Hand-over after the visit to a young company that rents out table-service robots.

They want a wheeled indoor serving robot with one tray. It takes dishes from the kitchen pass to the table, where guests help themselves. The first ones must be working in restaurants this season, and the buyer expects to change the shape after hearing from waiters. They will take 60 a year.

What they need:
- Carry 5 kg anywhere on the tray, with room for a 230 mm plate beside two 80 mm glasses. The tray comes off without tools for washing.
- Tray surface 800 to 1,050 mm above the floor for dining tables, and at least 100 mm higher for bar tables. Waiters change it between sittings, with the tray empty and no tools.
- Drive at 0.7 m/s and find its own way without marks on the floor. Stop within 0.5 m on the level, also when the power fails.
- No wider than 600 mm, and able to turn round inside a 1.1 m circle.
- Cross 4 mm tile edges, 13 mm thresholds bevelled 1:2 and 1:12 ramps, and stand still on the ramp.
- Stay upright when a guest brushes it with 40 N at 1 m height.
- Speak to guests, and take their answers by touch at 1.1 to 1.5 m height.
- Run 6 hours on a 24 V supply and recharge overnight, within 8 hours.
- Weigh no more than 55 kg, for two people to lift into a van.
- Let staff stop it by hand at once, and wheel it away when it is off.
- Dry rooms at 5 to 35 °C, with spilled drinks and daily wiping.

Our shop and its suppliers cover casting, moulding, machining, sheet metal, welding, tube work, plastic forming, printing, rubber, woodwork, composites, painting and electronics.

---

**What the restaurant asks of the machine**

The budget is 45 kg, but a sum over the pieces may come nearer 50. I check ramps at 50 kg and tipping at 45.

- Ramp 1:12 with 5 kg aboard: 55 × 9.81 × 0.083 = 45 N. Starting at 0.7 m/s² adds 38 N.
- Tray: 49 N at the front of its floor, 431 mm ahead of the shoulder, is 21 N·m. Arms and tray add about 3, so the shoulder must hold 24 N·m.
- Brush: 40 N at about 1 m height.

**Choices that set the layout**

| Question | Taken | Weighed against | Why the other loses |
|---|---|---|---|
| Where to drive | Two driven wheels at mid-length, four castors | Driven axle 150 mm further back | The tray's corner then sweeps 1.22 m; from mid-length it sweeps 0.94 m |
| How the wheels sit | Sprung driven wheels, rigid castors | All six rigid | With the front castors on a 13 mm threshold, the driven wheels hang 13 × 178 / 337 = 6.9 mm up |
| Tray height | Two heights, set by hand and pinned | Geared motor | It needs over 24 N·m, a brake and wiring for a change between sittings |
| Base plate | 10 mm steel | 10 mm aluminium | 7 kg lighter, but the castors unload at a 16 N push instead of 23 N |
| Outer shells | Vacuum-formed ABS | Injection moulding | Large steel tools are slow to make and fix a shape that will change |

The skirt is 512 mm across. One steel mast, 40 × 3, rises from the deck through a waist 109 mm across and carries shoulder and head. The shells carry no load from the tray.

**Wheels that keep their grip on a sill**

Each wheel is a 6.5 inch hub motor, 5 N·m rated. Together they push 2 × 5 / 0.0825 = 121 N against the 83 N of a ramp start. At 0.7 m/s they turn at 81 rpm, so no reducer is needed. The motor's own bearings carry the wheel.

Each motor is clamped in a trailing arm that pivots 130 mm ahead of the axle and 98 mm above the floor. Thrust therefore adds 98 / 130, or three quarters of itself, to the tyre's load. Two soft springs per arm give 39.4 N × (86 + 174) / 130 = 79 N at the tyre; the drive unit's weight brings it to about 117 N. The wheel rises 16 mm and drops 10 mm, to rubber buffers. Each arm swings by itself, so a bump under one wheel leaves the other's load alone.

Spring-applied brakes give 2 × 2.5 / 0.0825 = 61 N, against 45 N on the ramp.

**A tray that waiters set by hand**

Both arms are 25 × 2 stainless tube, pinned to one 22 mm cross shaft so that they move together. A lever on the shaft carries a sprung 16 mm pin at 38 mm radius, which stands in one of two seats 45° apart. It takes 24 / 0.038 = 632 N. With the arms raised it presses towards the slot that joins the seats, where 7 mm of the seat's width is left: 632 / (7 × 6) = 15 MPa. A flush button in the right end disc releases it. A friction clamp keeps the empty arms from dropping.

At the wrist, two bought index plungers level the tray at either height. With the load at the front they take about 360 N between them. If a load in one corner put it all on one, its 6 mm pin would see 13 MPa of shear. The tray's four studs slide into keyholes and a sprung catch holds them; pull the catch and the tray slides forward and lifts off.

**Pieces for 60 robots a year**

| Family | Material | Process | What it asks of the shape |
|---|---|---|---|
| Skirt, body cone, hatch, head, tray | ABS | vacuum forming, routed | Walls that leave the tool; the cone is formed tilted because its back bows |
| Shoulder housing and cover, wheel covers, ears, crest | resin | printing, painted | Few limits; inserts are bonded |
| Bonded rings, frames and blocks | PA12 | powder printing | Backs that follow the shells |
| Face plate, slot floor | ABS | routed | Flat stock |
| Base plate; deck | mild steel; aluminium 6061 | laser cut, drilled | Flat outlines |
| Skirt brackets, seam frame; head bracket, tray support | galvanised steel; aluminium 5052 | laser cut, bent | Constant thickness |
| Wheel carriers, shoulder block, clamp and index cap | aluminium 6061 | milled | Few set-ups |
| Posts, sockets; cross shaft, index pin | aluminium 6061; steel C45 | turned | Round stock |
| Mast; arms | mild steel; stainless 304 | sawn and welded; bent | Stock tube |

Motors, castors, battery, scanner, ultrasonic modules, computer, wheel driver, screen, loudspeakers and plungers are bought.

**Seeing, stopping and power**

A laser scanner looks through a slot in the skirt, 182 to 208 mm above the floor. Three ultrasonic pairs sit below it, 107 mm up. A 24 V, 30 Ah pack gives 720 Wh. With a tenth kept back, 648 / 105 W = 6.2 hours.

Two stops in series each drop the drive relays and the brakes' supply without the controller: a rocker on the hatch and a red button on the left of the body. The rocker alone would be too low to reach at once, 188 mm up at the rear; the button is 780 mm up, where the body is slim enough to reach round. A yellow seat, bonded into the curved wall, gives it a flat front and back. A button under the shoulder lifts the brakes straight from the battery, so staff can push the robot when it is off.

**Leads and drips**

Motor leads leave through the hollow axles and are clipped to the deck posts. The screen's single USB-C lead runs inside the mast. The boards stand under a sheet hood that sheds drips.

**Building and servicing it**

1. Castors, posts and drive units go on the base plate; deck, mast and electronics follow. With the battery and hatch plugged in, and a bridging plug in the stop button's socket, the bare chassis can be tested here; the rocker still stops it.
2. The skirt is lowered over the mast, and the scanner enters from below. Cone and shoulder housing slide down after it; the cone brings the stop button, whose lead is plugged in through the hatch opening.
3. Shoulder block, shaft and arms go in from behind, then tray and head.
4. The battery slides in through the hatch opening. Driver and computer come out the same way after two screws each.

**Check against the brief**

| Target | Verdict |
|---|---|
| 5 kg anywhere on the tray | Met by calculation at shoulder and wrist, load at the front; the tray's bonded studs are to be tested |
| Plate and two glasses; tray off by hand | Met: flat floor about 365 × 253 mm, against 230 + 80 = 310 by 230 mm |
| Tray heights | Met: 916 mm, within 800 to 1,050, and 1,045 mm, which is 129 higher against 100 |
| 0.7 m/s, own navigation | Speed met; navigation to be tested |
| Stop in 0.5 m | On the level, met by calculation on the brakes: 0.22 m, which leaves 0.28 / 0.7 = 0.4 s for them to close. Not shown yet when driven: 0.35 m leaves 0.15 / 0.7 = 0.21 s for scanner and computer to react, which must be measured; if they are slower, the driver must brake harder |
| 600 mm wide, 1.1 m circle | Met: 512 mm and 0.94 m |
| Edges and thresholds | To be tested; a 5 mm edge is estimated to need 120 N of the rated 121, with the motors' short peak of 12 N·m in reserve |
| 1:12 ramp | Met by calculation: 83 N of 121 N to start, 61 N of braking against 45 N |
| 40 N brush | Met by calculation, to be tested: it leans, but stays up to 46 N from behind with the raised tray loaded at the front, 45 N from the front after backing up, and 44 N from the side with the load in a front corner |
| Speech; touch height | Met: two loudspeakers, screen centre at 1,304 mm and its window from 1,236 to 1,372, within 1,100 to 1,500 |
| 6 hours, 8 hour charge | 6.2 hours, or 648 / 108 = 6.0 with a 3 W camera, and 30 Ah / 5 A = 6 hours by calculation; to be tested |
| 55 kg | To be weighed: estimated at 45 to 50 kg |
| Stop by hand | Met: the red stop button, 780 mm up, breaks the same circuits as the low rocker at the rear |
| Wheel away when off | Met while the pack is in and holds some charge; otherwise the brakes stay closed until a pack is in and has been on the charger: each minute gives 24 × 5 / 60 = 2 Wh, or 7 minutes for the two 8 W brakes. That case stays open: it needs a hand release on the brakes, which is not in the model yet |
| Spills and wiping | To be tested |
| 5 to 35 °C | Not shown: the heat of computer and driver in the closed skirt has to be worked out for 35 °C, and the run time measured at 5 °C, where the pack gives less |
| First ones this season | Not shown: lead times for forming tools and bought units have to be asked for |

The soft wheel springs have a price. From about 23 N at the shoulder the castors on the pushed side unload, and the body leans 1.9° onto a buffer. It rights itself when let go. A tyre lifts only at (441 × 97 + 117 × 80) / 980 = 53 N, or at (441 × 97 + 117 × 80 − 49 × 157) / 980 = 45 N with 5 kg in the raised tray's front corner on the far side. Pushed from behind at 1 m, with 5 kg at the front of the raised tray, the body leans 3.6° and tips at (441 × 139 − 49 × 318) / 1,000 = 46 N. Pushed from the front with an empty tray just after backing up, when the rear castors' wheels have swung to 132 mm behind the axle, it leans 4.3° and tips at 441 × 103 / 1,000 = 45 N. This is why the castors swivel 182 mm ahead of the axle and 155 mm behind it. At 169 and 136 mm they could stand further apart, and the empty robot would take 61 N from the side, but only 35 N from the front, and 38 N from behind with the raised tray loaded at the front.

Other limits:
- Higher sills, and square ones on a greasy floor, need a bevel strip. The buyer has still to be asked whether tile edges near the kitchen can have one.
- If the power fails going down a 1:12 ramp, the robot takes about 0.85 m to stop. Ramps are therefore marked in the map, and the controller holds the robot to 0.3 m/s on the way down: with brakes a tenth weaker, 55 × 0.3² / (2 × (54.5 − 44.8)) = 0.26 m.
- There is no stair sensor, so stairs must be fenced off in the map.
- The scanner sees one level only, and misses things that overhang above it. A depth camera must stop the robot for these and for stairs; its place has to be worked out. Even 648 / 6 − 105 = 3 W for it uses up the spare run time, so the draw must be measured, and a larger pack fitted if it passes 108 W.

Still missing from the model that follows, and needed before release: the depth camera and the hand release on the brakes.

design.py (build123d, millimetres) builds the pieces and their assembly, and ends with product, the parts list, where each made piece names the folder of its shop programs. Its other words: bodies: what moves as one, the first standing still; joins: how the copies of a body hold; joints: a tree, each at 0 in the pose drawn; after: joints that move first; holds_by: the pair that keeps a setting, or hand, or load; stops: copies that meet at the end of a range; rolls: how it runs on the floor; springs: their two ends; cables: drawn only; order: each copy with the way it comes from, and how far; show: about six seconds of the product at work; along: threaded on before the wire is fixed; carries: the load of its use; yearly: how many are made in a year; spec: the ratings, loads, sizes and flows of such a product; turn: leaves its place by turning; aside: pushed off its place meanwhile; drives: what moves each axis; tools: tool points with their payload. Part 1 of 4:

FILE: design.py
import functools
import math

from build123d import *

# Restaurant serving robot. The face looks toward -y; a "turn" is measured round the body from the front toward +x.

SIDES = (1, -1)
REACH = 300  # from the middle to beyond the skirt
UP = (Align.CENTER, Align.CENTER, Align.MIN)
DOWN = (Align.CENTER, Align.CENTER, Align.MAX)

# Body: round sections on a bowed spine. Radius and middle y, every BODY_STEP from the skirt's edge up
SKIRT_Z, BODY_STEP = 40, 75
BODY_ROWS = [(256, 0), (254, 0), (248, 0), (238, -9), (223, -23), (201, -37), (164, -56), (120, -73),
             (89, -77), (72, -71), (62, -60), (55, -50), (48, -38), (40, -27), (34, -16), (35, -17)]
SEAM_Z, WAIST_Z, NECK_Z, SEAM_GAP = 417, 872, 1083, 0.8
WALL, GLUE, FRAME_GLUE, PAD = 4, 0.15, 0.18, 6  # formed wall, bond line and bonded pads
SLOT_LOW, SLOT_FLOOR, SLOT_TOP, SLOT_END, SLOT_CORNER, SLOT_LIP = 174, 182, 208, -55, 3.5, 6
SLOT_APEX, SLOT_SWEEP, SLOT_REACH, SLOT_BEND, SLOT_LAP = -158, 22.5, 236, 30, 5  # V-shaped back wall
SCANNER_WELL, SCANNER_WELL_Y = 76, -204
SONAR_Z, SONAR_TURNS, SONAR_PITCH, SONAR_HOLE = 107, (-31, 0, 31), 21, 13
SONAR_DEEP, SONAR_SCREWS = 13, 42
SPEAKER_Z, SPEAKER_TURN, GRILLE_R, GRILLE_RINGS, GRILLE_HOLE = 325, 98, 47, (1, 6, 12, 16, 20, 24), 3
SPEAKER_DEEP, SPEAKER_PITCH, SPEAKER_LEDGE = 22, 63, 9
HATCH_W, HATCH_LOW, HATCH_TOP, HATCH_CORNER, PANEL_GAP = 234, 77, 405, 38, 1.3
FRAME_LAP, RIB, RIB_UNDER = 15, (0.3, 1.15), 2  # a rib on each bonded frame enters its opening and locates it
SEAM_LAP, LAP_PLAY, SILL_WINDOW = 5, 0.6, 160
HATCH_SCREW_X, HATCH_SCREW_Z = 89, (112, 375)
BUTTON_Z, LAMP_X, CHARGE_Z, ROCKER_Z = 346, 47, 230, 188
BUTTON_HOLE, LAMP_HOLE, CHARGE_HOLE, ROCKER_CUT, ROCKER_RELIEF = 19.25, 5.1, 16.25, (28.7, 22), 2
WHEEL_COVER_R, WHEEL_COVER_Z, WHEEL_COVER_SCREW = 73, 96, (48, 57)
CONE_SCREW_Z, CONE_TURNS, RIM_SCREW_Z, RIM_TURNS = 442, (0, 90, 180, 270), 409, (30, 82, 278, 330)
SKIRT_SCREW_Z, SKIRT_TURNS = 102, (135, 225)
HIGH_STOP_Z, HIGH_STOP_HOLE, HIGH_STOP_CUT = 780, 22.3, 33
HIGH_STOP_SEAT, HIGH_STOP_PROUD = (48, 32.6, 5), 2  # flange, plug and thickness of the stop button's seat
WAIST_SCREW_Z, WAIST_TURNS, NECK_SCREW_Z, NECK_TURNS = 880, (45, 135, 225, 315), 1090, (90, 180, 270)
BLOCK_TURNS, BLOCK_SCREW_R, BLOCK_HOLE = (55, 305), 232, 6  # the wide hole lets a block stand 1 off
STEEL_T, FRAME_Z, TAB_W, TAB_END, TAB_GAP = 3, 425, 14, 7, 0.45  # seam frame and brackets
FRAME_R, FRAME_BAND, FRAME_HUB, BRACKET_FOOT, BRACKET_HOLES = 176, 24, 34, 46, (22, 38)

# Chassis
PLATE_Z, PLATE_T, PLATE_R, DECK_Z, DECK_T = 70, 10, 243, 240, 8
PLATE_TOP, DECK_TOP = PLATE_Z + PLATE_T, DECK_Z + DECK_T
DECK_HALF = [(110, -102), (166, -72), (166, 135), (112, 192)]
CASTOR_AT = [(130, 155), (90, -182)]  # as far out as they can swivel inside the skirt; long rather than wide, against a push from front or rear
CASTOR_PITCH, CASTOR_D, CASTOR_TRAIL = 48, 50, 23
WHEEL_D, WHEEL_W, WHEEL_X, RIM_D, AXLE_D, AXLE_FLAT, AXLE_END = 165, 45, 190, 130, 16, 6.5, 124
AXLE_Z = WHEEL_D / 2
WELL_X, WELL_W, NOTCH_X, NOTCH_W = 160, 196, 92, 64
ROD_X, ROD_Y, ROD_D, ROD_THREAD, ROD_PITCH, ROD_CHAMFER = 141, 44, 12, 36, 1.25, 0.8
ROD_SEAT, ROD_PILOT, ROD_PILOT_L, ROD_FLOAT = 10, 9.98, 8, 8  # each rod stands in a reamed seat; its top floats in the deck until it is screwed tight
# Each carrier trails from a pivot ahead of its wheel, so that a thrust adds three quarters of itself to the tyre's load and takes it off the castors
PIVOT_Y, PIVOT_Z, PIVOT_D, PIVOT_SLIP, PIVOT_PLAY = -130, 98, 12, 12.03, 0.2
PIVOT_BLOCK, PIVOT_SCREWS = (20, 50, 32), 34
CARRIER_T, CARRIER_H, CARRIER_END, CARRIER_LEG, CAP_T, CAP_PITCH = 30, 24, 62, 50, 10, 32
CARRIER_NOSE, CARRIER_BOSS = 12, 46  # round the pivot: ahead and below, and the boss's length
ROD_SLOT, ROD_SLOT_SHIFT = (20, 14), 1.5  # the rods pass the carrier without touching it
BUFFER_D, BUFFER_BORE, BUFFER_T, LEAD_IN = 23, 11, 4, 0.5
BUSH_D, BUSH_L, BUSH_FLANGE = 14, 12, (20, 1)
PIVOT_END = ROD_X + CARRIER_T / 2 + BUSH_FLANGE[1] + PIVOT_PLAY
PIVOT_BLOCK_X = ROD_X - CARRIER_T / 2 - BUSH_FLANGE[1] - PIVOT_PLAY - PIVOT_BLOCK[0] / 2
CARRIER_TOP = PIVOT_Z + CARRIER_H
CARRIER_FOOT = 0.5 - AXLE_FLAT  # leaves a gap, so that the cap bears on the axle's flat
# Each carrier rides on its own two springs. The castors keep the body upright, and the lower buffers catch it if it is pushed aside
DROOP, BUMP = -4.3, 7  # degrees to the rubber buffers: the wheel drops 10 and rises 16
SET_SCREW = (5, 10)
# The tyres carry 234 N at rest. With 5 kg, a 5 mm square edge taken head on needs 120 N of thrust and a friction of 0.37, a 13 mm threshold
# bevelled 1:2 needs 91 N and 0.33. The driver is set to 0.7 m/s2; the castors stay down to 1.9
SPRING_D, SPRING_WIRE, SPRING_COILS, SPRING_FITTED, SPRING_FREE = 28, 2, 12, 85, 136  # 39 N at 0.77 N/mm
SEAT_D, SEAT_STEM, SEAT_FLANGE, SEAT_T, SEAT_BORE = 22, 58, 30, 3, 12.3
SPRING_TOP = CARRIER_TOP + SPRING_FITTED
POST_D, POST_L, POST_X, POST_Y, END_THREAD = 16, DECK_Z - PLATE_TOP, 112, (-82, 100), 15
BATTERY, BATTERY_Y = (150, 240, 150), 72  # behind the axle, against the load on the tray
STOP_W, STOP_H, STOP_FOOT, STOP_HOLE, STOP_PITCH = 132, 30, 25, 18, 116  # the screws stand outside the battery's handle
SIDE_STOP_Y, SIDE_PLAY = 100, 2
BATTERY_PAD, PAD_GAP, PAD_Z = (90, 20, 5), 3.5, 18  # foam on the rear stop presses the pack against the front one
BATTERY_STOP_LINE = [(STOP_FOOT, STEEL_T / 2), (STEEL_T / 2, STEEL_T / 2), (STEEL_T / 2, STOP_H)]
SCANNER_Y, SCANNER_POSTS, SCANNER_PLATE, SCANNER_PITCH = -200, (68, 30), (84, 48, 3), 40
SCANNER_POST_D, SCANNER_POST, SCANNER_THREAD = 10, 65, 9
SCANNER_NOTCH, SCANNER_NOTCH_Y, SCANNER_FOOT_END, SCANNER_FOOT_HOLE = 90, -143, -120, (28, -132)  # the scanner comes out downward, with its plug in
PLUG_D, PLUG_THREAD, PLUG_TURN, PLUG_ARM = 12.5, 6.5, 19, 24  # angled M8 plug, IEC 61076-2-104
SCANNER_Z = PLATE_Z + SCANNER_POST + SCANNER_PLATE[2]
MAST_Y, MAST_D, MAST_WALL, MAST_TOP, MAST_PORT_Z, MAST_SLIP = -26, 40, 3, 1340, 335, 40.6
MAST_SCREW_Z, RIVET_HOLE, RIVET_HEAD, RIVET_PILOT, RIVET_L, RIVET_THREAD = 24, 9, (13, 1.5), 13.3, 16.5, 6.5  # M6 rivet nuts carry the shoulder block
KEYWAY = (15, 45)  # lets what slides down the mast pass their heads
CLIP_D, CLIP_W, CLIP_T, CLIP_LINER, CLIP_BEND, CLIP_HOLE, CLIP_SCREW, CLIP_END = 7, 12, 0.8, 1.5, 1.5, 5.3, 12, 18
CLIP_LEGS, CLIP_AXIS = 2 * CLIP_T + 0.2, CLIP_T + CLIP_LINER + CLIP_D / 2
FOOT_D, FOOT_T, FOOT_CIRCLE, FOOT_BORE, MAST_BOTTOM = 112, 10, 90, 40.4, DECK_TOP
# Wheel driver and computer slide in from the hatch: the front flange goes under the board rack, and two screws hold the rear one
UNIT_X, UNIT_Y, UNIT_FOOT, UNIT_HOLES = 60, 108, (97, 156, 6), (56, 144)
DECK_PORTS, PORT, PORT_BORE = [(135, 132), (-135, 132)], 25, 19
RACK_Y, RACK_W, RACK_H, RACK_T, RACK_FOOT, RACK_HOOD, RACK_CORNER = 32, 276, 158, 2, 44, 45, 5  # the hood keeps drips off the boards
RACK_ARCH, RACK_SCREW_X, RACK_SCREW_Y, RACK_PORT = (222, UNIT_FOOT[2] + 0.3), 124.5, (-14, -34), 83
RACK_LINE = [(-RACK_FOOT, RACK_T / 2), (RACK_T / 2, RACK_T / 2), (RACK_T / 2, RACK_H), (RACK_HOOD, RACK_H)]
BOARD, BOARD_HOLES, BOARD_HOLE, BOARD_X, BOARD_Z, BOARD_LIFT = (120, 90, 1.6), (110, 80), 3.2, 74, 353, 10
POWER_PLUGS = {"battery": (-22, -37), "charger": (-41, -38), "drive": (43, -29.4), "button": (-53, -12), "stop": (-53, 6), "lamp": (-53, 22),
               "computer": (52, 26), "control": (52, 5), "left brake": (-40, -15), "right brake": (-40, -7), "release": (-44, 35),
               "stop button": (14, 36)}
CONTROL_PLUGS = {"power": (-52, 5), "driver": (-52, 22), "computer": (-52, -13), "sonar 1": (52, 20), "sonar 2": (52, 0), "sonar 3": (52, -20)}
DRIVER_H, DRIVER_SOCKETS = 31, [(-38, y) for y in range(-30, 50, 26)]
COMPUTER_H, COMPUTER_SOCKETS = 42, [(38, y) for y in range(-34, 60, 18)]
SOCKET_H, BATTERY_SOCKET_X, BATTERY_SOCKET_Z, SCREEN_SOCKET_Z = 8, 45, 85, 62

# Shoulder
SHOULDER_Y, SHOULDER_Z, DRUM_L, DRUM_R, DRUM_END_R, DISC_R, DISC_GAP, DISC_X, DISC_T = 20, 980, 175, 66, 60, 54, 1.6, 83, 3
COVER_SCREW_Z, DISC_SCREW_R, DISC_SEAM_TURN = 38, 19, 25
ARM_D, ARM_X, ARM_BEND, ARM_L, ARM_DROOP = 25, 141, 38, 170, 30
COVER_WALL, COVER_PLAY, ARM_WALL = 3, 1.2, 2
LIFT = (0, 45)  # the tray has two heights: arms 30 below level, and 15 above
SHAFT_D, SHAFT_STEP, SHAFT_END, SPIGOT_D, ARM_START, ARM_PIN_X, STOP_PIN_X = 22, 51, 86, 21.95, 52, 76, -14
ARM_REAM, ARM_DRILL, ARM_DRILLED = 35, 21.75, 37  # the tube is reamed for the shaft
COLLAR_D, COLLAR_L, COLLAR_BORE, M3_THREAD = 46, 14, 25.4, 7
PIN_PRESS, PIN_SLIP, STOP_PIN_D, STOP_PIN_L, STOP_PIN_PRESS, STOP_PIN_SLIP = 5.97, 6.05, 8, 50, 7.97, 8.03
SADDLE_W, SADDLE_H, SADDLE_FRONT, CLAMP_GAP = 100, 88, -34, 1
CLAMP_X, CLAMP_W, CLAMP_H, CLAMP_T, CLAMP_SCREW_Z = 37, 25, 54, 24, 19
SADDLE_BORE, SADDLE_CORNER = (11, 12), 5
STOP_POCKET, STOP_FLOOR, LIFT_OVER = (9, 60), 13.22, 0.5  # the stop pin's ends meet this floor half a degree past each height
DISC_SPRING, DISC_SPRING_SET = (12.5, 6.2, 0.7, 1), 0.2  # across, bore, thick, high; pressed in to 590 N
# A lever on the cross shaft carries a sprung pin, which stands in one of two seats of the right bearing cap; a button in the right disc pushes it out
INDEX_R, INDEX_D, INDEX_PIN_D, INDEX_STEM, INDEX_TRAVEL = 38, 16, 15.95, 8, 8
INDEX_SEAT, INDEX_SLOT, INDEX_POCKET = (16.1, 7), 9, (8.5, 14)
LEVER_X, LEVER_T, LEVER_W, LEVER_BORE, LEVER_DEEP, LEVER_VENT = -24, 28, 30, 22.03, 24, 3
INDEX_CAP, INDEX_CAP_EARS, INDEX_CAP_SCREW_Z, INDEX_CAP_BORE = (52, 54), (12, 86), 37, 22.1
INDEX_SHOULDER, INDEX_BACK = CLAMP_W / 2 - CLAMP_X - INDEX_SEAT[1], LEVER_X + LEVER_DEEP - INDEX_TRAVEL
INDEX_SPRING_D, INDEX_SPRING_WIRE, INDEX_SPRING_COILS, INDEX_SPRING_FREE = 8, 0.7, 8, 30  # 6 N, and 13 pressed in
INDEX_SPRING_FITTED = INDEX_POCKET[1] + INDEX_TRAVEL
INDEX_BUTTON, INDEX_BUTTON_BORE, INDEX_BUTTON_HOLE = (20, 26), (8.1, 10), 21.5
INDEX_TIP = INDEX_BUTTON[1] - INDEX_BUTTON_BORE[1] - DISC_X - DISC_T
RELEASE_X, RELEASE_TURN, RELEASE_R, RELEASE_HOLE, RELEASE_RECESS, RELEASE_BOSS = 64, 18, 60, 16.4, 19, 25  # brake release under the drum
RELEASE_NOTCH = (16, 10)  # its lead and plug pass the waist ring beside the mast
SOCKET_D, SOCKET_L = 34, 52
SOCKET_SEAT, SOCKET_BORE, SOCKET_FLAT, SOCKET_STEP, SOCKET_PIN = 24, 25.35, 13, 21, 38  # the bore takes tube up to 25.3, bonded and pinned
NOSE_L, NOSE_DROP, NOSE_FLAT, NOSE_STEP, NOSE_TOP = 38, 6, 7.5, -20, 15.5  # the socket's nose carries the wrist's index plunger
WRIST_D, WRIST_SHOULDER, WRIST_THREAD, WRIST_SEAT = 10, 10, 13, 4.4  # shoulder screw ISO 7379
WRIST_PLAY = 0.3  # on each side of a painted cheek
WRIST_PIN, WRIST_PIN_R, WRIST_PIN_PRESS, WRIST_SLOT = (4, 16), 13, 3.97, 4.8  # a pin in a slot keeps the unlocked tray from swinging on
WRIST_OVER = round(math.degrees((WRIST_SLOT - WRIST_PIN[0]) / 2 / WRIST_PIN_R), 1)
PLUNGERS = {12: (1.5, 20, 6, 14, 7, 25), 10: (1, 17, 5, 13, 6, 21)}  # by thread: pitch, thread's length, pin and its travel, hexagon, its height, knob
WRIST_Y = SHOULDER_Y - ARM_L * math.cos(math.radians(ARM_DROOP))
WRIST_Z = SHOULDER_Z - ARM_L * math.sin(math.radians(ARM_DROOP))

# Tray, measured from the wrist
TRAY, TRAY_CORNER, TRAY_LIP, TRAY_DEEP, TRAY_SLOPE, TRAY_T, TRAY_Y, TRAY_LOW = (404, 292), 22, 6, 22, 30, 3, -141, 18
SUPPORT_T, SUPPORT_Y, SUPPORT_WINDOW, CHEEK_R, CHEEK_TOP = 3, (-190, -12), (100, 100), 20, 11.8
CHEEK_LOW, LOCK_HOLE = -34, 6.1
STUD_NECK, STUD_HEAD, STUD_X, STUD_Y, STUD_SLIDE = (12, 3.3), (18, 3), 84, (-48, -156), 16  # the tray slides forward and lifts off
CATCH_Y, CATCH_Z, CATCH_HOLE, CATCH_PLAY = -115, 2, 10.2, 0.5  # a plunger in the right cheek springs out ahead of a tooth under the tray
TOOTH, TOOTH_RAMP, TOOTH_LAND, TOOTH_ROOM = (18, 20, 20), 10, 1, 1.5
SUPPORT_X, TRAY_Z = ARM_X - SOCKET_FLAT - WRIST_PLAY, TRAY_LOW + 0.1  # the formed floor comes out up to 0.1 thicker

# Head
NECK_D, NECK_Y, NECK_BOTTOM = 70, -17, NECK_Z + 0.3
FACE_Y, HEAD_Z, HEAD_A, HEAD_H, HEAD_L, NECK_HOLE = -195, 1302, 157, 120, 252, NECK_D + 0.6
NECK_WALL, NECK_TOP, HEAD_WALL = 3, 1248, 3
HEAD_CURVES = [(HEAD_A, 0.035, 4.5), (HEAD_H, 0.045, 2.35)]  # from above and from the side: half size, taper, fullness
FACE_T, FACE_SEAM, WINDOW, WINDOW_Z, WINDOW_BEVEL = 5, 0.4, (182, 136), 2, 4.5
WINDOW_CORNER = 2
FACE_RING, FACE_RING_T, FACE_RING_GAP, FACE_SCREW_X = 12, 7, 3.7, 60
HOOK_DEEP, HOOK_HOLE = 12.5, 6  # a screw's head hooks the face into the shell under the crest
EAR_Y, EAR_TIP, EAR_D, EAR_TAPER, PEG_D, PEG_L = -26, 155, 36, 10, 8, 20
CREST_Y, CREST_Z, CREST, CREST_PEG_Y = -188, 1402, (17, 45, 84), -160
SCREEN, GASKET_T, GASKET_GAP, VESA = (198, 152, 25), 5, 3.4, 75
SCREEN_BACK = FACE_Y + FACE_T + GASKET_GAP + SCREEN[2]
BRACKET_T, BRACKET_H, BRACKET_X, BRACKET_END, EAR_SCREWS, SCREEN_PLATE_H = 2, 70, 108, 136, (248, 44), 95
CRADLE, CRADLE_SCREWS, CLINCH_HOLE = (96, 44), (76, 30), 5.4
CRADLE_FORK = (24, 16)  # on each side it straddles the peg of an ear

PITCH = {3: 0.5, 4: 0.7, 5: 0.8, 6: 1, 8: 1.25}
CLEAR = {3: 3.4, 4: 4.5, 5: 5.5, 6: 6.6, 8: 9}
INSERT_HOLE = 4  # for an M3 heat-set insert
WASHERS = {4: (12, 4.3, 1.6), 6: (17, 6.4, 3)}  # DIN 7349: across, bore, thick
PLAIN_WASHERS = {6: (12, 6.4, 1.6), 10: (20, 10.5, 2)}  # ISO 7089
HEADS = {"ISO4762": {3: (5.5, 3, 2.5), 4: (7, 4, 3), 6: (10, 6, 5), 8: (13, 8, 6)},  # across, high, key
         "ISO7380": {3: (5.7, 1.65, 2), 4: (7.6, 2.2, 2.5), 5: (9.5, 2.75, 3), 6: (10.5, 3.3, 4), 8: (14, 4.4, 5)},
         "ISO10642": {3: (6.72, 1.86, 2), 6: (13.44, 3.72, 4)},
         "TAPPING": {2.2: (4, 1.6, 0), 2.9: (5.5, 2.4, 0)}}


# ---------------------------------------------------------------- the skin

def row(z):
    """Radius and middle y of the body at a height: a cubic B-spline on BODY_ROWS."""
    k = min(max(int((z - SKIRT_Z) // BODY_STEP), 0), len(BODY_ROWS) - 2)
    t = (z - SKIRT_Z) / BODY_STEP - k
    ends = [tuple(2 * a - b for a, b in zip(*pair)) for pair in (BODY_ROWS[:2], BODY_ROWS[:-3:-1])]
    near = [ends[0], *BODY_ROWS, ends[1]][k:k + 4]
    shares = ((1 - t) ** 3, 3 * t ** 3 - 6 * t * t + 4, -3 * t ** 3 + 3 * t * t + 3 * t + 1, t ** 3)
    return [sum(s * r[i] for s, r in zip(shares, near)) / 6 for i in (0, 1)]


def ring(z, under=0):
    """Half width, half depth and middle y of the section that lies so far under the skin."""
    (r, y), (r1, y1) = row(z), row(z + 0.01)
    dr, dy = (r1 - r) * 100, (y1 - y) * 100
    front, rear = y - r + under * math.hypot(1, dy - dr), y + r - under * math.hypot(1, dy + dr)
    return r - under * math.hypot(1, dr), (rear - front) / 2, (rear + front) / 2


@functools.cache
def skin(low, top, under=0):
    """The solid body between two heights."""
    count = max(round((top - low) / 25), 4)
    with BuildPart() as body:
        for z in (low + (top - low) * k / count for k in range(count + 1)):
            wide, deep, y = ring(z, under)
            with BuildSketch(Plane((0, y, z), x_dir=(0, 1, 0), z_dir=(0, 0, 1))):
                Circle(1)
                scale(by=(deep, wide, 1))
        loft()
    return body.part


@functools.cache
def layer(low, top, outer, inner):
    """The wall that lies between two depths under the skin."""
    with BuildPart() as wall:
        add(skin(low, top, outer))
        add(skin(low - 1, top + 1, inner), mode=Mode.SUBTRACT)
    return wall.part


def on_skin(z, turn):
    """A place on the body's outside: its z points outward, its y up the wall."""
    def point(height):
        r, y = row(height)
        return Vector(r * math.sin(math.radians(turn)), y - r * math.cos(math.radians(turn)), height)
    level = Vector(math.cos(math.radians(turn)), math.sin(math.radians(turn)), 0)
    return Plane(point(z), x_dir=level, z_dir=level.cross(point(z + 0.1) - point(z - 0.1))).location


def on_hatch(x, z):
    return on_skin(z, 180 - math.degrees(math.asin(x / row(z)[0])))


def head_ring(deep, under=0):
    """Half width and half height of the head, so far behind the face and so far under its skin."""
    def profile(s):
        u = min(s / HEAD_L, 1)
        return [half * (1 - draft * u) * math.sqrt(1 - max(u, 0) ** power) for half, draft, power in HEAD_CURVES]
    ball = [(under * math.sin(t), under * math.cos(t)) for t in (math.radians(k / 4) for k in range(361))]
    return [(min if under > 0 else max)(profile(deep + along)[i] - across for along, across in ball) for i in (0, 1)]


@functools.cache
def skull(start, under=0):
    """The solid head, from so far behind the face to its back."""
    count, end = 18, HEAD_L - under
    with BuildPart() as head:
        for angle in (88.5 * k / count for k in range(count + 1)):
            deep = start + (end - start) * math.sin(math.radians(angle))
            with BuildSketch(Plane((0, FACE_Y + deep, HEAD_Z), x_dir=(0, 0, -1), z_dir=(0, 1, 0))):
                Circle(1)
                scale(by=(*head_ring(deep, under)[::-1], 1))
        loft()
    return head.part


def under_chin(x):
    """A place on the head's underside, over the face's ring."""
    deep = FACE_T + FACE_RING / 2
    wide, high = head_ring(deep)
    z = -high * math.sqrt(1 - (x / wide) ** 2)
    return Plane((x, FACE_Y + deep, HEAD_Z + z), x_dir=(0, 1, 0), z_dir=(x / wide ** 2, 0, z / high ** 2)).location


def tab(z, turn, level, foot):
    """A steel tab that is bent from a level sheet to lie behind a shell screw: its section's plane and middle line."""
    seat = Plane(on_skin(z, turn))
    hole = seat.origin - seat.z_dir * (WALL + TAB_GAP + STEEL_T / 2)
    out = Vector(seat.z_dir.X, seat.z_dir.Y, 0).normalized()
    length = (z_over := hole.Z - level) / seat.y_dir.Z
    plane = Plane(hole - seat.y_dir * length, x_dir=out, z_dir=out.cross(Vector(0, 0, 1)))
    tip = length + math.copysign(TAB_END, z_over)
    return plane, [(-foot, 0), (0, 0), (tip * seat.y_dir.dot(out), tip * seat.y_dir.Z)]


def bent(points, thickness, radius):
    """The section of a bent sheet, from its middle line and inside radius."""
    with BuildSketch() as section:
        with BuildLine():
            FilletPolyline(*points, radius=radius + thickness / 2)
        trace(line_width=thickness)
    return section.sketch


@functools.cache
def shell_screw_seat():
    """The countersunk M3 hole of the shells; its cone starts above the curved face."""
    head, bore = HEADS["ISO10642"][3][0] / 2, CLEAR[3] / 2
    with BuildPart() as seat:
        for z in (1, 0, bore - head):
            with BuildSketch(Plane.XY.offset(z)):
                Circle(head + z)
        loft()
        Cylinder(bore, 2 * WALL, align=DOWN)
    return seat.part


def tapped(d, depth):
    """A blind thread, with its tap drill three pitches deeper."""
    Hole(d / 2, depth)
    Hole((d - PITCH[d]) / 2, depth + 3 * PITCH[d])


def led_in(d, depth):
    """A hole with a chamfered mouth."""
    Cylinder(d / 2, depth, align=DOWN, mode=Mode.SUBTRACT)
    Cone(d / 2, d / 2 + LEAD_IN, LEAD_IN, align=DOWN, mode=Mode.SUBTRACT)


def grid(pitch_x, pitch_y):
    return [Pos(a * pitch_x / 2, b * pitch_y / 2) for a in SIDES for b in SIDES]


def sunk(places, depth):
    return [place * Pos(0, 0, -depth) for place in places]


# ---------------------------------------------------------------- places that pieces share

FLIP, TO_FRONT, TO_REAR = Rot(180, 0, 0), Rot(90, 0, 0), Rot(-90, 0, 0)
BOTH_SIDES = [Rot(0, 0, 0), Rot(0, 0, 180)]
TO_LEFT, TO_RIGHT = OUTWARD = [Rot(0, side * 90, 0) for side in SIDES]
CONE_SCREWS = [on_skin(CONE_SCREW_Z, turn) for turn in CONE_TURNS]
RIM_SCREWS = [on_skin(RIM_SCREW_Z, turn) for turn in RIM_TURNS]
SKIRT_SCREWS = [on_skin(SKIRT_SCREW_Z, turn) for turn in SKIRT_TURNS]
WAIST_SCREWS = [on_skin(WAIST_SCREW_Z, turn) for turn in WAIST_TURNS]
HIGH_STOP = on_skin(HIGH_STOP_Z, 90) * Pos(0, 0, HIGH_STOP_PROUD)  # the face of the stop button's seat
NECK_SCREWS = [Pos(0, NECK_Y, NECK_SCREW_Z) * Rot(0, 0, turn) * TO_FRONT * Pos(0, 0, NECK_D / 2) for turn in NECK_TURNS]
FACE_SCREWS = [under_chin(side * FACE_SCREW_X) for side in SIDES]
HOOK = Pos(0, FACE_Y + HOOK_DEEP, HEAD_Z + HEAD_H)
HATCH_SCREWS = [on_hatch(side * HATCH_SCREW_X, z) for z in HATCH_SCREW_Z for side in SIDES]
BUTTON, LAMP, CHARGE, ROCKER = on_hatch(0, BUTTON_Z), on_hatch(LAMP_X, BUTTON_Z + 8), on_hatch(0, CHARGE_Z), on_hatch(0, ROCKER_Z)
COVER_TURN = math.degrees(math.asin(WHEEL_COVER_SCREW[0] / row(WHEEL_COVER_SCREW[1])[0]))
WHEEL_COVER_HOLES = [on_skin(WHEEL_COVER_SCREW[1], 90 + side * COVER_TURN) for side in SIDES]
WHEEL_COVER_SCREWS = [side * place for side in BOTH_SIDES for place in WHEEL_COVER_HOLES]
SONARS = [on_skin(SONAR_Z, turn) for turn in SONAR_TURNS]
SONAR_EYES = [sonar * Pos(side * SONAR_PITCH / 2, 0) for sonar in SONARS for side in SIDES]
SONAR_FIXINGS = [sonar * Pos(side * SONAR_SCREWS / 2, 0, -SONAR_DEEP - 1.6) * FLIP for sonar in SONARS for side in SIDES]
SPEAKERS = [on_skin(SPEAKER_Z, side * SPEAKER_TURN) * Pos(0, 0, -SPEAKER_DEEP) for side in SIDES]
SPEAKER_FIXINGS = [speaker * corner * Pos(0, 0, -1) * FLIP for speaker in SPEAKERS for corner in grid(SPEAKER_PITCH, SPEAKER_PITCH)]
GRILLE_FIELD = [Rot(0, 0, 360 * i / count) * Pos(0, GRILLE_R * k / (len(GRILLE_RINGS) - 1)) for k, count in enumerate(GRILLE_RINGS) for i in range(count)]
GRILLE = [on_skin(SPEAKER_Z + hole.position.Y, side * (SPEAKER_TURN + math.degrees(hole.position.X / row(SPEAKER_Z)[0]))) for side in SIDES for hole in GRILLE_FIELD]

CASTORS = [Pos(side * x, y, PLATE_Z) * Rot(0, 0, -90) for side in SIDES for x, y in CASTOR_AT]
CASTOR_HOLES = [castor * corner for castor in CASTORS for corner in grid(CASTOR_PITCH, CASTOR_PITCH)]
RODS = [Pos(side * ROD_X, way * ROD_Y) for side in SIDES for way in SIDES]
BUFFERS = sunk(RODS[::2], -PLATE_TOP) + sunk(RODS[::2], SEAT_STEM + BUFFER_T - SPRING_TOP)  # on the rear rods, under and over each carrier
PIVOT = Pos(0, PIVOT_Y, PIVOT_Z)
PIVOT_BLOCKS = [Pos(side * PIVOT_BLOCK_X, PIVOT_Y, PLATE_TOP) for side in SIDES]
PIVOT_BLOCK_HOLES = [Pos(0, way * PIVOT_SCREWS / 2, PIVOT_BLOCK[2]) for way in SIDES]
PIVOT_FIXINGS = [block * hole for block in PIVOT_BLOCKS for hole in PIVOT_BLOCK_HOLES]
BUSHES = [PIVOT * Pos(side * ROD_X, 0) * out * Pos(0, 0, CARRIER_T / 2) for side in SIDES for out in OUTWARD]
POSTS = [Pos(side * POST_X, y) for side in SIDES for y in POST_Y]
CLIPS = [Plane((side * (POST_X - POST_D / 2), y, PLATE_TOP + POST_L / 2), x_dir=(0, 0, -1), z_dir=(-side, 0, 0)).location * Pos(-CLIP_SCREW, 0)
         for side, y in ((1, POST_Y[1]), (-1, POST_Y[1]), (-1, POST_Y[0]))]  # both motor leads, and the sonar leads
CARRIERS = [Pos(side * ROD_X, 0, AXLE_Z) for side in SIDES]
SET_SCREWS = sunk([PIVOT * Pos(side * PIVOT_BLOCK_X, 0, PIVOT_D / 2) for side in SIDES], -SET_SCREW[1])
WHEELS = [side * Pos(WHEEL_X, 0, AXLE_Z) * Rot(0, 90, 0) for side in BOTH_SIDES]
BATTERY_STOPS = [Pos(0, y, PLATE_TOP) * Rot(0, 0, turn) * Pos(0, size / 2 + gap) for y, turn, size, gap in (
    (BATTERY_Y, 0, BATTERY[1], PAD_GAP), (BATTERY_Y, 180, BATTERY[1], 0),  # the rear one first
    (SIDE_STOP_Y, 90, BATTERY[0], SIDE_PLAY), (SIDE_STOP_Y, 270, BATTERY[0], SIDE_PLAY))]
STOP_HOLES = [stop * Pos(side * STOP_PITCH / 2, STOP_HOLE) for stop in BATTERY_STOPS for side in SIDES]
SKIRT_BRACKETS = [Rot(0, 0, turn) for turn in SKIRT_TURNS]
BRACKET_TAB = tab(SKIRT_SCREW_Z, 0, PLATE_TOP + STEEL_T / 2, BRACKET_FOOT)
BRACKET_FEET = [Pos(0, BRACKET_TAB[0].origin.Y + way, PLATE_TOP) for way in BRACKET_HOLES]
BRACKET_FIXINGS = [bracket * foot for bracket in SKIRT_BRACKETS for foot in BRACKET_FEET]
BLOCK_HOLES = [Rot(0, 0, turn) * Pos(0, -BLOCK_SCREW_R) for turn in BLOCK_TURNS]
SCANNER_LEGS = [Pos(0, SCANNER_Y) * corner for corner in grid(*SCANNER_POSTS)]
SCANNER_FIXINGS = [Pos(side * SCANNER_FOOT_HOLE[0], SCANNER_FOOT_HOLE[1]) for side in SIDES]
SCANNER_HOLES = [Pos(side * SCANNER_PITCH / 2, 0) for side in SIDES]
SCANNER_SOCKET = Pos(0, 25 + SOCKET_H, 14) * TO_REAR
SCANNER_PLUG = Pos(0, SCANNER_Y, SCANNER_Z) * SCANNER_SOCKET * Pos(0, 0, -PLUG_THREAD)
FOOT_HOLES = [Rot(0, 0, 45 + 90 * k) * Pos(FOOT_CIRCLE / 2, 0) for k in range(4)]
UNITS = [Pos(side * UNIT_X, UNIT_Y, DECK_TOP) for side in SIDES]
UNIT_FIXINGS = [unit * corner for unit in UNITS for corner in grid(*UNIT_HOLES)[::2]]
RACK = Pos(0, RACK_Y, DECK_TOP)
RACK_FEET = [Pos(side * RACK_SCREW_X, y) for side in SIDES for y in RACK_SCREW_Y]
BOARDS = [Pos(side * BOARD_X, RACK_Y + BOARD_LIFT, BOARD_Z) * Rot(0, 0, 180) * TO_FRONT for side in SIDES]
BOARD_FIXINGS = [board * corner for board in BOARDS for corner in grid(*BOARD_HOLES)]

SHOULDER = Pos(0, SHOULDER_Y, SHOULDER_Z)
SWING = SHOULDER * Rot(ARM_DROOP, 0, 0)
ARMS = [SWING, SWING * Rot(0, 180, 0)]
LEVER = Rot(sum(LIFT) / 2 - ARM_DROOP, 0, 0)  # on the shaft; it is level halfway between the two heights
STOP_PIN = Pos(STOP_PIN_X, 0) * LEVER
INDEX = SWING * LEVER * Pos(0, INDEX_R)
INDEX_SPRING = INDEX * Pos(LEVER_X + LEVER_DEEP, 0) * TO_RIGHT
INDEX_SEATS = [Rot(sum(LIFT) / 2 - lift, 0, 0) * Pos(CLAMP_W / 2, INDEX_R) * TO_LEFT for lift in LIFT]
RELEASE = SHOULDER * Rot(180 - RELEASE_TURN, 0, 0) * Pos(RELEASE_X, 0, RELEASE_R)
SOCKETS = [SWING * Pos(side * ARM_X, -ARM_L) for side in SIDES]
CLAMPS = [SHOULDER * Pos(side * CLAMP_X, 0) for side in SIDES]
CLAMP_HOLES = [Pos(0, 0, side * CLAMP_SCREW_Z) for side in SIDES]
CLAMP_WASHERS = [CLAMPS[0] * hole * Pos(0, CLAMP_GAP / 2 + CLAMP_T) * TO_REAR for hole in CLAMP_HOLES]
DISC_SPRINGS = sunk(CLAMP_WASHERS, DISC_SPRING_SET - PLAIN_WASHERS[6][2])
INDEX_CAP_HOLES = [Pos(0, INDEX_CAP_EARS[0] - CLAMP_GAP / 2, side * INDEX_CAP_SCREW_Z) * TO_REAR for side in SIDES]
DISC_HOLES = [Rot(60, 0, 0) * Pos(DISC_X, side * DISC_SCREW_R) * Rot(0, 90, 0) for side in SIDES]
WRIST = Pos(0, WRIST_Y, WRIST_Z)
NOSE = Pos(0, -NOSE_L, -NOSE_DROP)
NOSE_SLOPE = Rot(LIFT[1] - ARM_DROOP, 0, 0)  # level when the arms are raised
LOCKS = [socket * NOSE * out * Pos(0, 0, NOSE_FLAT) for socket, out in zip(SOCKETS, OUTWARD)]
WRIST_FACES = [socket * inward * Pos(0, 0, SOCKET_FLAT) for socket, inward in zip(SOCKETS, OUTWARD[::-1])]
WRIST_SCREWS = sunk(WRIST_FACES, WRIST_SEAT)
WRIST_WASHERS = sunk(WRIST_SCREWS, PLAIN_WASHERS[10][2] - WRIST_SHOULDER)
WRIST_PINS = [face * Pos(0, WRIST_PIN_R, SUPPORT_T + LEAD_IN - WRIST_PIN[1]) for face in WRIST_FACES]
CATCH = Pos(-SUPPORT_X, CATCH_Y, CATCH_Z) * TO_RIGHT
TOOTH_AT = Pos(PLUNGERS[10][1] + CATCH_PLAY - SUPPORT_X, CATCH_Y + PLUNGERS[10][2] / 2 + CATCH_PLAY, TRAY_LOW)
STUDS = [Pos(side * STUD_X, y, TRAY_LOW) for side in SIDES for y in STUD_Y]
HEAD = Pos(0, 0, HEAD_Z)
FACE = HEAD * Pos(0, FACE_Y) * TO_FRONT
MAST_FRONT = MAST_Y - MAST_D / 2
MAST_CABLE_PORT = Pos(0, MAST_Y + MAST_D / 2, MAST_PORT_Z) * TO_REAR
CRADLE_HOLES = [HEAD * Pos(0, MAST_FRONT) * TO_FRONT * corner for corner in grid(*CRADLE_SCREWS)]
RIVET_NUTS = [Pos(0, MAST_Y + MAST_D / 2, SHOULDER_Z + side * MAST_SCREW_Z) * TO_REAR for side in SIDES]
MAST_HEAD_HOLES = [HEAD * Pos(0, MAST_FRONT, side * MAST_SCREW_Z) * TO_FRONT for side in SIDES]
SCREEN_EARS = [HEAD * Pos(0, SCREEN_BACK) * TO_FRONT * corner for corner in grid(*EAR_SCREWS)]
SCREEN_AT = HEAD * Pos(0, SCREEN_BACK, WINDOW_Z) * TO_FRONT


# ---------------------------------------------------------------- body shells

def hatch_outline(grow):
    with BuildSketch(Plane.XZ) as outline:
        with Locations((0, (HATCH_LOW + HATCH_TOP) / 2)):
            RectangleRounded(HATCH_W + 2 * grow, HATCH_TOP - HATCH_LOW + 2 * grow, HATCH_CORNER + grow)
    return outline.sketch


def wheel_outline(grow):
    with BuildSketch(Plane.YZ) as outline:
        with Locations((0, WHEEL_COVER_Z)):
            Circle(WHEEL_COVER_R + grow)
    return outline.sketch


def slot_outline():
    with BuildSketch(Plane.YZ) as outline:
        with Locations((SLOT_END, SLOT_LOW)):
            RectangleRounded(REACH, SLOT_TOP - SLOT_LOW, SLOT_CORNER, align=(Align.MAX, Align.MIN))
    return outline.sketch


def rocker_outline():
    with BuildSketch() as outline:
        Rectangle(*ROCKER_CUT)
        with GridLocations(ROCKER_CUT[0] - ROCKER_RELIEF / 2, ROCKER_CUT[1] - ROCKER_RELIEF / 2, 2, 2):  # corner reliefs under the rim
            Circle(ROCKER_RELIEF / 2)
    return outline.sketch


def lower_shell():
    """The shape that skirt, hatch and wheel covers share."""
    return layer(SKIRT_Z, SEAM_Z - SEAM_GAP / 2, 0, WALL)


def make_skirt():
    with BuildPart() as skirt:
        add(lower_shell())
        extrude(hatch_outline(PANEL_GAP), amount=-REACH, mode=Mode.SUBTRACT)
        extrude([*slot_outline().faces(), *wheel_outline(PANEL_GAP).faces()], amount=REACH, both=True, mode=Mode.SUBTRACT)
        with Locations(*SONAR_EYES):
            Hole(SONAR_HOLE / 2, 2 * WALL)
        with Locations(*RIM_SCREWS, *SKIRT_SCREWS):
            add(shell_screw_seat(), mode=Mode.SUBTRACT)
        with Locations(*GRILLE):
            Hole(GRILLE_HOLE / 2, 2 * WALL)
    return skirt.part


def make_body_cone():
    with BuildPart() as cone:
        add(layer(SEAM_Z + SEAM_GAP / 2, WAIST_Z, 0, WALL))
        with Locations(HIGH_STOP):
            Cylinder(HIGH_STOP_CUT / 2, 6 * WALL, mode=Mode.SUBTRACT)
        with Locations(*CONE_SCREWS):
            add(shell_screw_seat(), mode=Mode.SUBTRACT)
    return cone.part


def make_hatch():
    with BuildPart() as hatch:
        add(lower_shell())
        extrude(hatch_outline(0), amount=-REACH, mode=Mode.INTERSECT)
        with Locations(*HATCH_SCREWS):
            add(shell_screw_seat(), mode=Mode.SUBTRACT)
        for place, d in ((BUTTON, BUTTON_HOLE), (LAMP, LAMP_HOLE), (CHARGE, CHARGE_HOLE)):
            with Locations(place):
                Hole(d / 2, 2 * WALL)
        extrude(ROCKER * rocker_outline(), amount=2 * WALL, both=True, mode=Mode.SUBTRACT)
    return hatch.part


def make_wheel_cover():
    with BuildPart() as cover:
        add(lower_shell())
        extrude(wheel_outline(0), amount=REACH, mode=Mode.INTERSECT)
        with Locations(*WHEEL_COVER_HOLES):
            add(shell_screw_seat(), mode=Mode.SUBTRACT)
    return cover.part


def slot_plan(radius, y):
    """What lies inside a circle and ahead of the slot's back wall."""
    rear, end = SLOT_APEX + SLOT_LAP, SLOT_END - SLOT_CORNER
    corner = (end - rear) / math.tan(math.radians(SLOT_SWEEP))
    with BuildSketch() as plan:
        with Locations((0, y)):
            Circle(radius)
        Polygon((0, rear), (-corner, end), (-REACH, end), (-REACH, -REACH), (REACH, -REACH), (REACH, end), (corner, end), align=None, mode=Mode.INTERSECT)
        fillet(plan.vertices().sort_by_distance((0, rear, 0))[0], SLOT_BEND)
    return plan.sketch


def make_slot_floor():
    with BuildPart() as floor:
        extrude(Pos(0, 0, SLOT_LOW) * slot_plan(*row(SLOT_LOW)), amount=SLOT_FLOOR - SLOT_LOW, dir=(0, 0, 1))
        fillet(floor.edges().group_by(Axis.Z)[-1].sort_by(SortBy.LENGTH)[-1], SLOT_LIP)
        with Locations((0, SCANNER_WELL_Y, SLOT_FLOOR)):
            Hole(SCANNER_WELL / 2)
    return floor.part


def make_slot_roof():
    wide, _, y = ring(SLOT_TOP + WALL, WALL + 0.1)
    with BuildPart() as roof:
        extrude(Pos(0, 0, SLOT_TOP) * slot_plan(wide, y), amount=WALL, dir=(0, 0, 1))
    return roof.part


def slot_wall_line():
    rise = SLOT_REACH * math.tan(math.radians(SLOT_SWEEP))
    return [(-SLOT_REACH, SLOT_APEX + rise), (0, SLOT_APEX), (SLOT_REACH, SLOT_APEX + rise)]


def make_slot_wall():
    with BuildPart() as wall:
        extrude(Pos(0, 0, SLOT_FLOOR) * bent(slot_wall_line(), WALL, SLOT_BEND), amount=SLOT_TOP - SLOT_FLOOR, dir=(0, 0, 1))
    return wall.part


# ---------------------------------------------------------------- what is bonded into the shells

def insert_holes(places, under):
    with Locations(*sunk(places, under)):
        Hole(INSERT_HOLE / 2, PAD + 1)

def ribbed_pad(low, top, bond, outline, reach):
    """A pad behind the wall, with a rib that stands in the gap round a panel."""
    with BuildPart() as wall:
        add(layer(low - 2, top + 2, -1, WALL + bond))
        extrude(outline(RIB[1]) - outline(RIB[0]), amount=reach, mode=Mode.SUBTRACT)
    with BuildPart() as pad:
        add(layer(low, top, RIB_UNDER, WALL + PAD))
        add(wall.part, mode=Mode.SUBTRACT)
    return pad.part


def make_hatch_rail():
    """Laps the main seam and the hatch's top edge, over the electronics."""
    top = SEAM_Z + SEAM_LAP
    with BuildPart() as rail:
        add(ribbed_pad(HATCH_SCREW_Z[1] - 12, top, GLUE, hatch_outline, -REACH))
        add(layer(SEAM_Z - SEAM_GAP, top + 3, 1, WALL + LAP_PLAY), mode=Mode.SUBTRACT)
        with BuildSketch(Plane.XZ):
            with Locations((0, HATCH_SCREW_Z[1] + 20)):
                Rectangle(HATCH_W + 2 * FRAME_LAP, 80)
            with Locations((0, HATCH_TOP - 42)):
                RectangleRounded(2 * HATCH_SCREW_X - 24, 64, 15, mode=Mode.SUBTRACT)
        extrude(amount=-REACH, mode=Mode.INTERSECT)
        insert_holes(HATCH_SCREWS[2:], WALL)
    return rail.part


def make_hatch_sill():
    """The battery slides out through its window."""
    with BuildPart() as sill:
        add(ribbed_pad(HATCH_LOW - FRAME_LAP, HATCH_SCREW_Z[0] + 10, GLUE, hatch_outline, -REACH))
        with BuildSketch(Plane.XZ):
            Rectangle(HATCH_W + 2 * FRAME_LAP, REACH)
            with Locations((0, PLATE_TOP - 1.5)):
                RectangleRounded(SILL_WINDOW, REACH, 4, align=(Align.CENTER, Align.MIN), mode=Mode.SUBTRACT)
        extrude(amount=-REACH, mode=Mode.INTERSECT)
        insert_holes(HATCH_SCREWS[:2], WALL)
    return sill.part


def make_wheel_frame():
    """Its feet are level with the skirt's hem."""
    with BuildPart() as frame:
        add(ribbed_pad(SKIRT_Z, SLOT_FLOOR + 5, FRAME_GLUE, wheel_outline, REACH))
        with BuildSketch(Plane.YZ):
            with Locations((0, WHEEL_COVER_Z)):
                Circle(WHEEL_COVER_R + 12)
                Circle(WHEEL_COVER_R - 18, mode=Mode.SUBTRACT)
            with Locations((0, SKIRT_Z)):
                Rectangle(60, 60, mode=Mode.SUBTRACT)
        extrude(amount=REACH, mode=Mode.INTERSECT)
        insert_holes(WHEEL_COVER_HOLES, WALL)
    return frame.part


def make_skirt_block():
    """Butts against the slot's floor, which sets its height."""
    with BuildPart() as block:
        with BuildSketch(Plane.YZ):
            low, top = -BLOCK_SCREW_R + 8, SLOT_LOW - GLUE
            Polygon((-270, PLATE_TOP), (low, PLATE_TOP), (low, PLATE_TOP + 14), (-243, PLATE_TOP + 34), (-239, top), (-270, top), align=None)
        extrude(amount=18, both=True)
        add(Rot(0, 0, -BLOCK_TURNS[0]) * skin(PLATE_Z, SLOT_LOW, WALL + GLUE), mode=Mode.INTERSECT)
        with Locations((0, -BLOCK_SCREW_R, PLATE_TOP)):
            Hole(2.5, 10)
    return block.part


def make_sonar_holder():
    with BuildPart() as holder:
        with BuildSketch(Plane(SONARS[1])):
            RectangleRounded(SONAR_SCREWS + 12, 24, 4)
            with GridLocations(SONAR_PITCH, 0, 2, 1):
                Circle(SONAR_HOLE / 2, mode=Mode.SUBTRACT)
            with GridLocations(SONAR_SCREWS, 0, 2, 1):
                Circle(0.85, mode=Mode.SUBTRACT)
        extrude(amount=-SONAR_DEEP)
        add(skin(PLATE_Z, SLOT_LOW, WALL + GLUE), mode=Mode.INTERSECT)
    return holder.part


def make_speaker_ring(side):
    with BuildPart() as holder:
        with Locations(SPEAKERS[SIDES.index(side)]):
            Cylinder(GRILLE_R + 10, SPEAKER_DEEP, align=UP)
            Hole(39.5, SPEAKER_DEEP)
            with Locations((0, 0, SPEAKER_LEDGE)):
                Cylinder(GRILLE_R + 3, SPEAKER_DEEP, align=UP, mode=Mode.SUBTRACT)
            with GridLocations(SPEAKER_PITCH, SPEAKER_PITCH, 2, 2):
                Hole(1.15, SPEAKER_LEDGE + 1)
        add(skin(SPEAKER_Z - 75, SPEAKER_Z + 75, WALL + GLUE), mode=Mode.INTERSECT)
    return holder.part


def mast_hole(d):
    """A hole that slides down the mast, with a keyway for the rivet nuts."""
    with BuildSketch() as hole:
        with Locations((0, MAST_Y)):
            Circle(d / 2)
            RectangleRounded(KEYWAY[0], KEYWAY[1] / 2, 1, align=(Align.CENTER, Align.MIN))
    return hole.sketch


def make_waist_ring():
    low, top = WAIST_Z - 18, WAIST_SCREW_Z + 8
    wide, _, y = ring(WAIST_Z, WALL + GLUE)
    with BuildPart() as spigot:
        add(skin(low, WAIST_Z, WALL + GLUE))
        with BuildSketch(Plane.XY.offset(WAIST_Z)):  # the part above the seam lets the housing come straight down
            with Locations((0, y)):
                Circle(wide - 0.2)
        with BuildSketch(Plane.XY.offset(top)):
            with Locations((0, y + 2.3)):
                Circle(wide - 2.3)
        loft()
        add(skin(low - 1, top - 4, WALL + 7), mode=Mode.SUBTRACT)
        extrude(Pos(0, 0, WAIST_Z) * mast_hole(MAST_SLIP), amount=MAST_D, both=True, mode=Mode.SUBTRACT)
        with BuildSketch(Plane.XY.offset(WAIST_Z)):
            with Locations((MAST_D / 2, MAST_Y)):
                SlotOverall(*RELEASE_NOTCH)
        extrude(amount=MAST_D, mode=Mode.SUBTRACT)
        with Locations(*sunk(WAIST_SCREWS, WALL)):
            Hole(2, 7)
    return spigot.part


def make_stop_seat():
    """Gives the stop button a flat front and back in the curved wall; its flange is bonded on the cone. Its face is at z = 0."""
    flange, plug, thick = HIGH_STOP_SEAT
    with BuildPart() as seat:
        Cylinder(flange / 2, 2 * thick, align=DOWN)
        chamfer(seat.edges().sort_by(Axis.Z)[-1], LEAD_IN)
        add(HIGH_STOP.inverse() * skin(HIGH_STOP_Z - 75, HIGH_STOP_Z + 75, -GLUE), mode=Mode.SUBTRACT)
        Cylinder(plug / 2, thick, align=DOWN)
        Hole(HIGH_STOP_HOLE / 2)
    return seat.part


def make_head_cradle():
    with BuildPart() as fork:
        with Locations((CRADLE[0] / 2 - 2, EAR_Y, HEAD_Z)):
            Box(HEAD_A, *CRADLE_FORK, align=(Align.MIN, Align.CENTER, Align.CENTER))
        with BuildSketch(Plane.YZ.offset(peg_places()[0].position.X - PEG_L / 2 - 1)):
            with Locations((EAR_Y - PEG_D / 2, HEAD_Z)):
                SlotOverall(CRADLE_FORK[0], PEG_D, align=(Align.MIN, Align.CENTER))
        extrude(amount=PEG_L, mode=Mode.SUBTRACT)
    with BuildPart() as cradle:
        with BuildSketch(Plane.XY.offset(HEAD_Z)):
            with Locations((0, MAST_FRONT)):
                Rectangle(CRADLE[0], 120, align=(Align.CENTER, Align.MIN))
                Rectangle(MAST_D + 0.2, MAST_D, mode=Mode.SUBTRACT)
            with Locations((0, MAST_Y)):
                Circle(MAST_D / 2 + 0.1, mode=Mode.SUBTRACT)
            with Locations((0, MAST_Y + 42)):
                RectangleRounded(CRADLE[0] - 10, 36, 8, mode=Mode.SUBTRACT)
            with Locations((0, MAST_Y + 58)):
                Ellipse(CRADLE[0] / 2 - 8, 14, mode=Mode.SUBTRACT)
            with Locations(*[(side * (MAST_D + CRADLE[0]) / 4, MAST_Y + 7) for side in SIDES]):
                RectangleRounded(18, 24, 4, mode=Mode.SUBTRACT)
        extrude(amount=CRADLE[1] / 2, both=True)
        add([fork.part, fork.part.mirror(Plane.YZ)])
        add(skull(FACE_T - 1, HEAD_WALL + GLUE), mode=Mode.INTERSECT)
        with Locations(*CRADLE_HOLES):
            Hole(2.5, 10)
    return cradle.part


# ---------------------------------------------------------------- chassis

def base_plate_outline():
    with BuildSketch() as outline:
        Circle(PLATE_R)
        with Locations(*BOTH_SIDES):
            with Locations((WELL_X, 0)):
                RectangleRounded(PLATE_R, WELL_W, 10, align=(Align.MIN, Align.CENTER), mode=Mode.SUBTRACT)
            with Locations((NOTCH_X, 0)):
                RectangleRounded(PLATE_R, NOTCH_W, 6, align=(Align.MIN, Align.CENTER), mode=Mode.SUBTRACT)
        with Locations((0, SCANNER_NOTCH_Y)):
            RectangleRounded(SCANNER_NOTCH, PLATE_R, 6, align=(Align.CENTER, Align.MAX), mode=Mode.SUBTRACT)
        fillet([v for v in outline.vertices() if abs(math.hypot(v.X, v.Y) - PLATE_R) < 0.01], 5)
    return outline.sketch


def plate_holes():
    """Places, diameter, and how they are made."""
    return [(CASTOR_HOLES + SCANNER_FIXINGS + PIVOT_FIXINGS, 6, "tap"), (STOP_HOLES + BRACKET_FIXINGS, 4, "tap"), (RODS, ROD_SEAT, "ream"),
            (POSTS, CLEAR[6], "drill"), (BLOCK_HOLES, BLOCK_HOLE, "drill")]


def make_base_plate():
    with BuildPart() as plate:
        extrude(base_plate_outline(), amount=PLATE_T, dir=(0, 0, 1))
        for places, d, _ in plate_holes():
            with Locations(*[(p.position.X, p.position.Y) for p in places]):
                Hole(d / 2)
    return plate.part


def deck_outline():
    with BuildSketch() as outline:
        Polygon(*DECK_HALF, *[(-x, y) for x, y in DECK_HALF[::-1]], align=None)
        fillet(outline.vertices(), 15)
        with Locations(*DECK_PORTS):
            Circle(PORT / 2, mode=Mode.SUBTRACT)
        with Locations(*[Pos(0, MAST_Y) * hole for hole in FOOT_HOLES]):
            Circle(CLEAR[8] / 2, mode=Mode.SUBTRACT)
    return outline.sketch


def deck_threads():
    return [(p.position.X, p.position.Y) for p in UNIT_FIXINGS + [RACK * foot for foot in RACK_FEET]]


def make_deck():
    with BuildPart() as deck:
        extrude(deck_outline(), amount=DECK_T, dir=(0, 0, 1))
        with Locations(*RODS):
            Hole(ROD_FLOAT / 2)
        with Locations(*sunk(POSTS, -DECK_T)):
            CounterSinkHole(CLEAR[6] / 2, HEADS["ISO10642"][6][0] / 2, counter_sink_angle=90)
        with Locations(*deck_threads()):
            Hole(2)
    return deck.part


def pillar(d, length, screw, depth):
    """A round bar with a thread in each end."""
    with BuildPart() as bar:
        Cylinder(d / 2, length, align=UP)
        chamfer(bar.edges().filter_by(GeomType.CIRCLE), LEAD_IN)
        with Locations((0, 0, 0), (0, 0, length)):
            tapped(screw, depth)
    return bar.part


def make_post():
    with BuildPart() as post:
        add(pillar(POST_D, POST_L, 6, END_THREAD))
        with Locations(Pos(0, 0, POST_L / 2) * Rot(0, 90, 0)):  # M5 for a cable clip
            Hole(2.5)
    return post.part


def make_scanner_post():
    return pillar(SCANNER_POST_D, SCANNER_POST, 4, SCANNER_THREAD)


def make_guide_rod():
    """Guides a spring and props the deck; nothing runs on it. The top is threaded M12 x 1.25 for the preload nuts."""
    with BuildPart() as rod:
        Cylinder(ROD_D / 2, POST_L, align=UP)
        Cylinder(ROD_PILOT / 2, ROD_PILOT_L, align=DOWN)
        ends = rod.edges().filter_by(GeomType.CIRCLE).sort_by(Axis.Z)
        chamfer([ends[0], ends[-1]], ROD_CHAMFER)
        with Locations((0, 0, -ROD_PILOT_L), (0, 0, POST_L)):
            tapped(6, END_THREAD)
    return rod.part


def carrier_outline():
    """Seen along the axle, which lies at the origin."""
    low, top, front = PIVOT_Z - AXLE_Z, CARRIER_TOP - AXLE_Z, PIVOT_Y - CARRIER_NOSE
    with BuildSketch() as outline:
        with Locations((front, top)):
            Rectangle(CARRIER_END - front, CARRIER_H, align=(Align.MIN, Align.MAX))
            Rectangle(CARRIER_BOSS, CARRIER_H + CARRIER_NOSE, align=(Align.MIN, Align.MAX))
        with Locations((0, top)):
            Rectangle(CARRIER_LEG, top - CARRIER_FOOT, align=(Align.CENTER, Align.MAX))
        fillet([v for v in outline.vertices() if abs(v.Y - low) < 0.01 and v.X < CARRIER_LEG], 6.5)
        fillet(outline.vertices().group_by(Axis.X)[0] + outline.vertices().group_by(Axis.X)[-1], 2)
        with Locations((0, -AXLE_D / 2)):
            SlotCenterToCenter(AXLE_D, AXLE_D, rotation=90, mode=Mode.SUBTRACT)
    return outline.sketch


def rod_slots():
    with BuildSketch() as slots:
        with Locations(*[(0, way * ROD_Y + ROD_SLOT_SHIFT) for way in SIDES]):
            SlotOverall(*ROD_SLOT, rotation=90)
    return slots.sketch


def make_carrier():
    """One carrier serves both sides."""
    with BuildPart() as carrier:
        extrude(Plane.YZ * carrier_outline(), amount=CARRIER_T / 2, both=True)
        extrude(rod_slots(), amount=CARRIER_TOP, mode=Mode.SUBTRACT)
        with Locations(*[Pos(0, 0, -AXLE_Z) * PIVOT * out * Pos(0, 0, CARRIER_T / 2) for out in OUTWARD]):
            led_in(BUSH_D, CARRIER_T)
        with Locations(*[(0, side * CAP_PITCH / 2, CARRIER_FOOT) for side in SIDES]):
            tapped(6, END_THREAD)
    return carrier.part


def make_pivot_block():
    with BuildPart() as block:
        Box(*PIVOT_BLOCK, align=UP)
        with Locations(*[Pos(0, 0, PIVOT_Z - PLATE_TOP) * out * Pos(0, 0, PIVOT_BLOCK[0] / 2) for out in OUTWARD]):
            led_in(PIVOT_SLIP, PIVOT_BLOCK[0])
        with Locations(*PIVOT_BLOCK_HOLES):
            Hole(CLEAR[6] / 2)
        with Locations((0, 0, PIVOT_BLOCK[2])):
            Hole(SET_SCREW[0] / 2, PLATE_TOP + PIVOT_BLOCK[2] - PIVOT_Z)
    return block.part


def make_pivot_shaft():
    """Bright bar, h9."""
    return pillar(PIVOT_D, 2 * PIVOT_END, 6, END_THREAD)


def make_axle_cap():
    with BuildPart() as cap:
        with BuildSketch():
            RectangleRounded(CARRIER_T, CARRIER_LEG, 3)
        extrude(amount=CAP_T)
        with GridLocations(0, CAP_PITCH, 1, 2):
            Hole(CLEAR[6] / 2)
    return cap.part


def make_buffer():
    with BuildPart() as buffer:
        Cylinder(BUFFER_D / 2, BUFFER_T, align=UP)
        Hole(BUFFER_BORE / 2)
    return buffer.part


def make_spring():
    with BuildPart() as spring:
        Cylinder(SPRING_D / 2, SPRING_FITTED, align=UP)
        Hole(SPRING_D / 2 - SPRING_WIRE)
    return spring.part
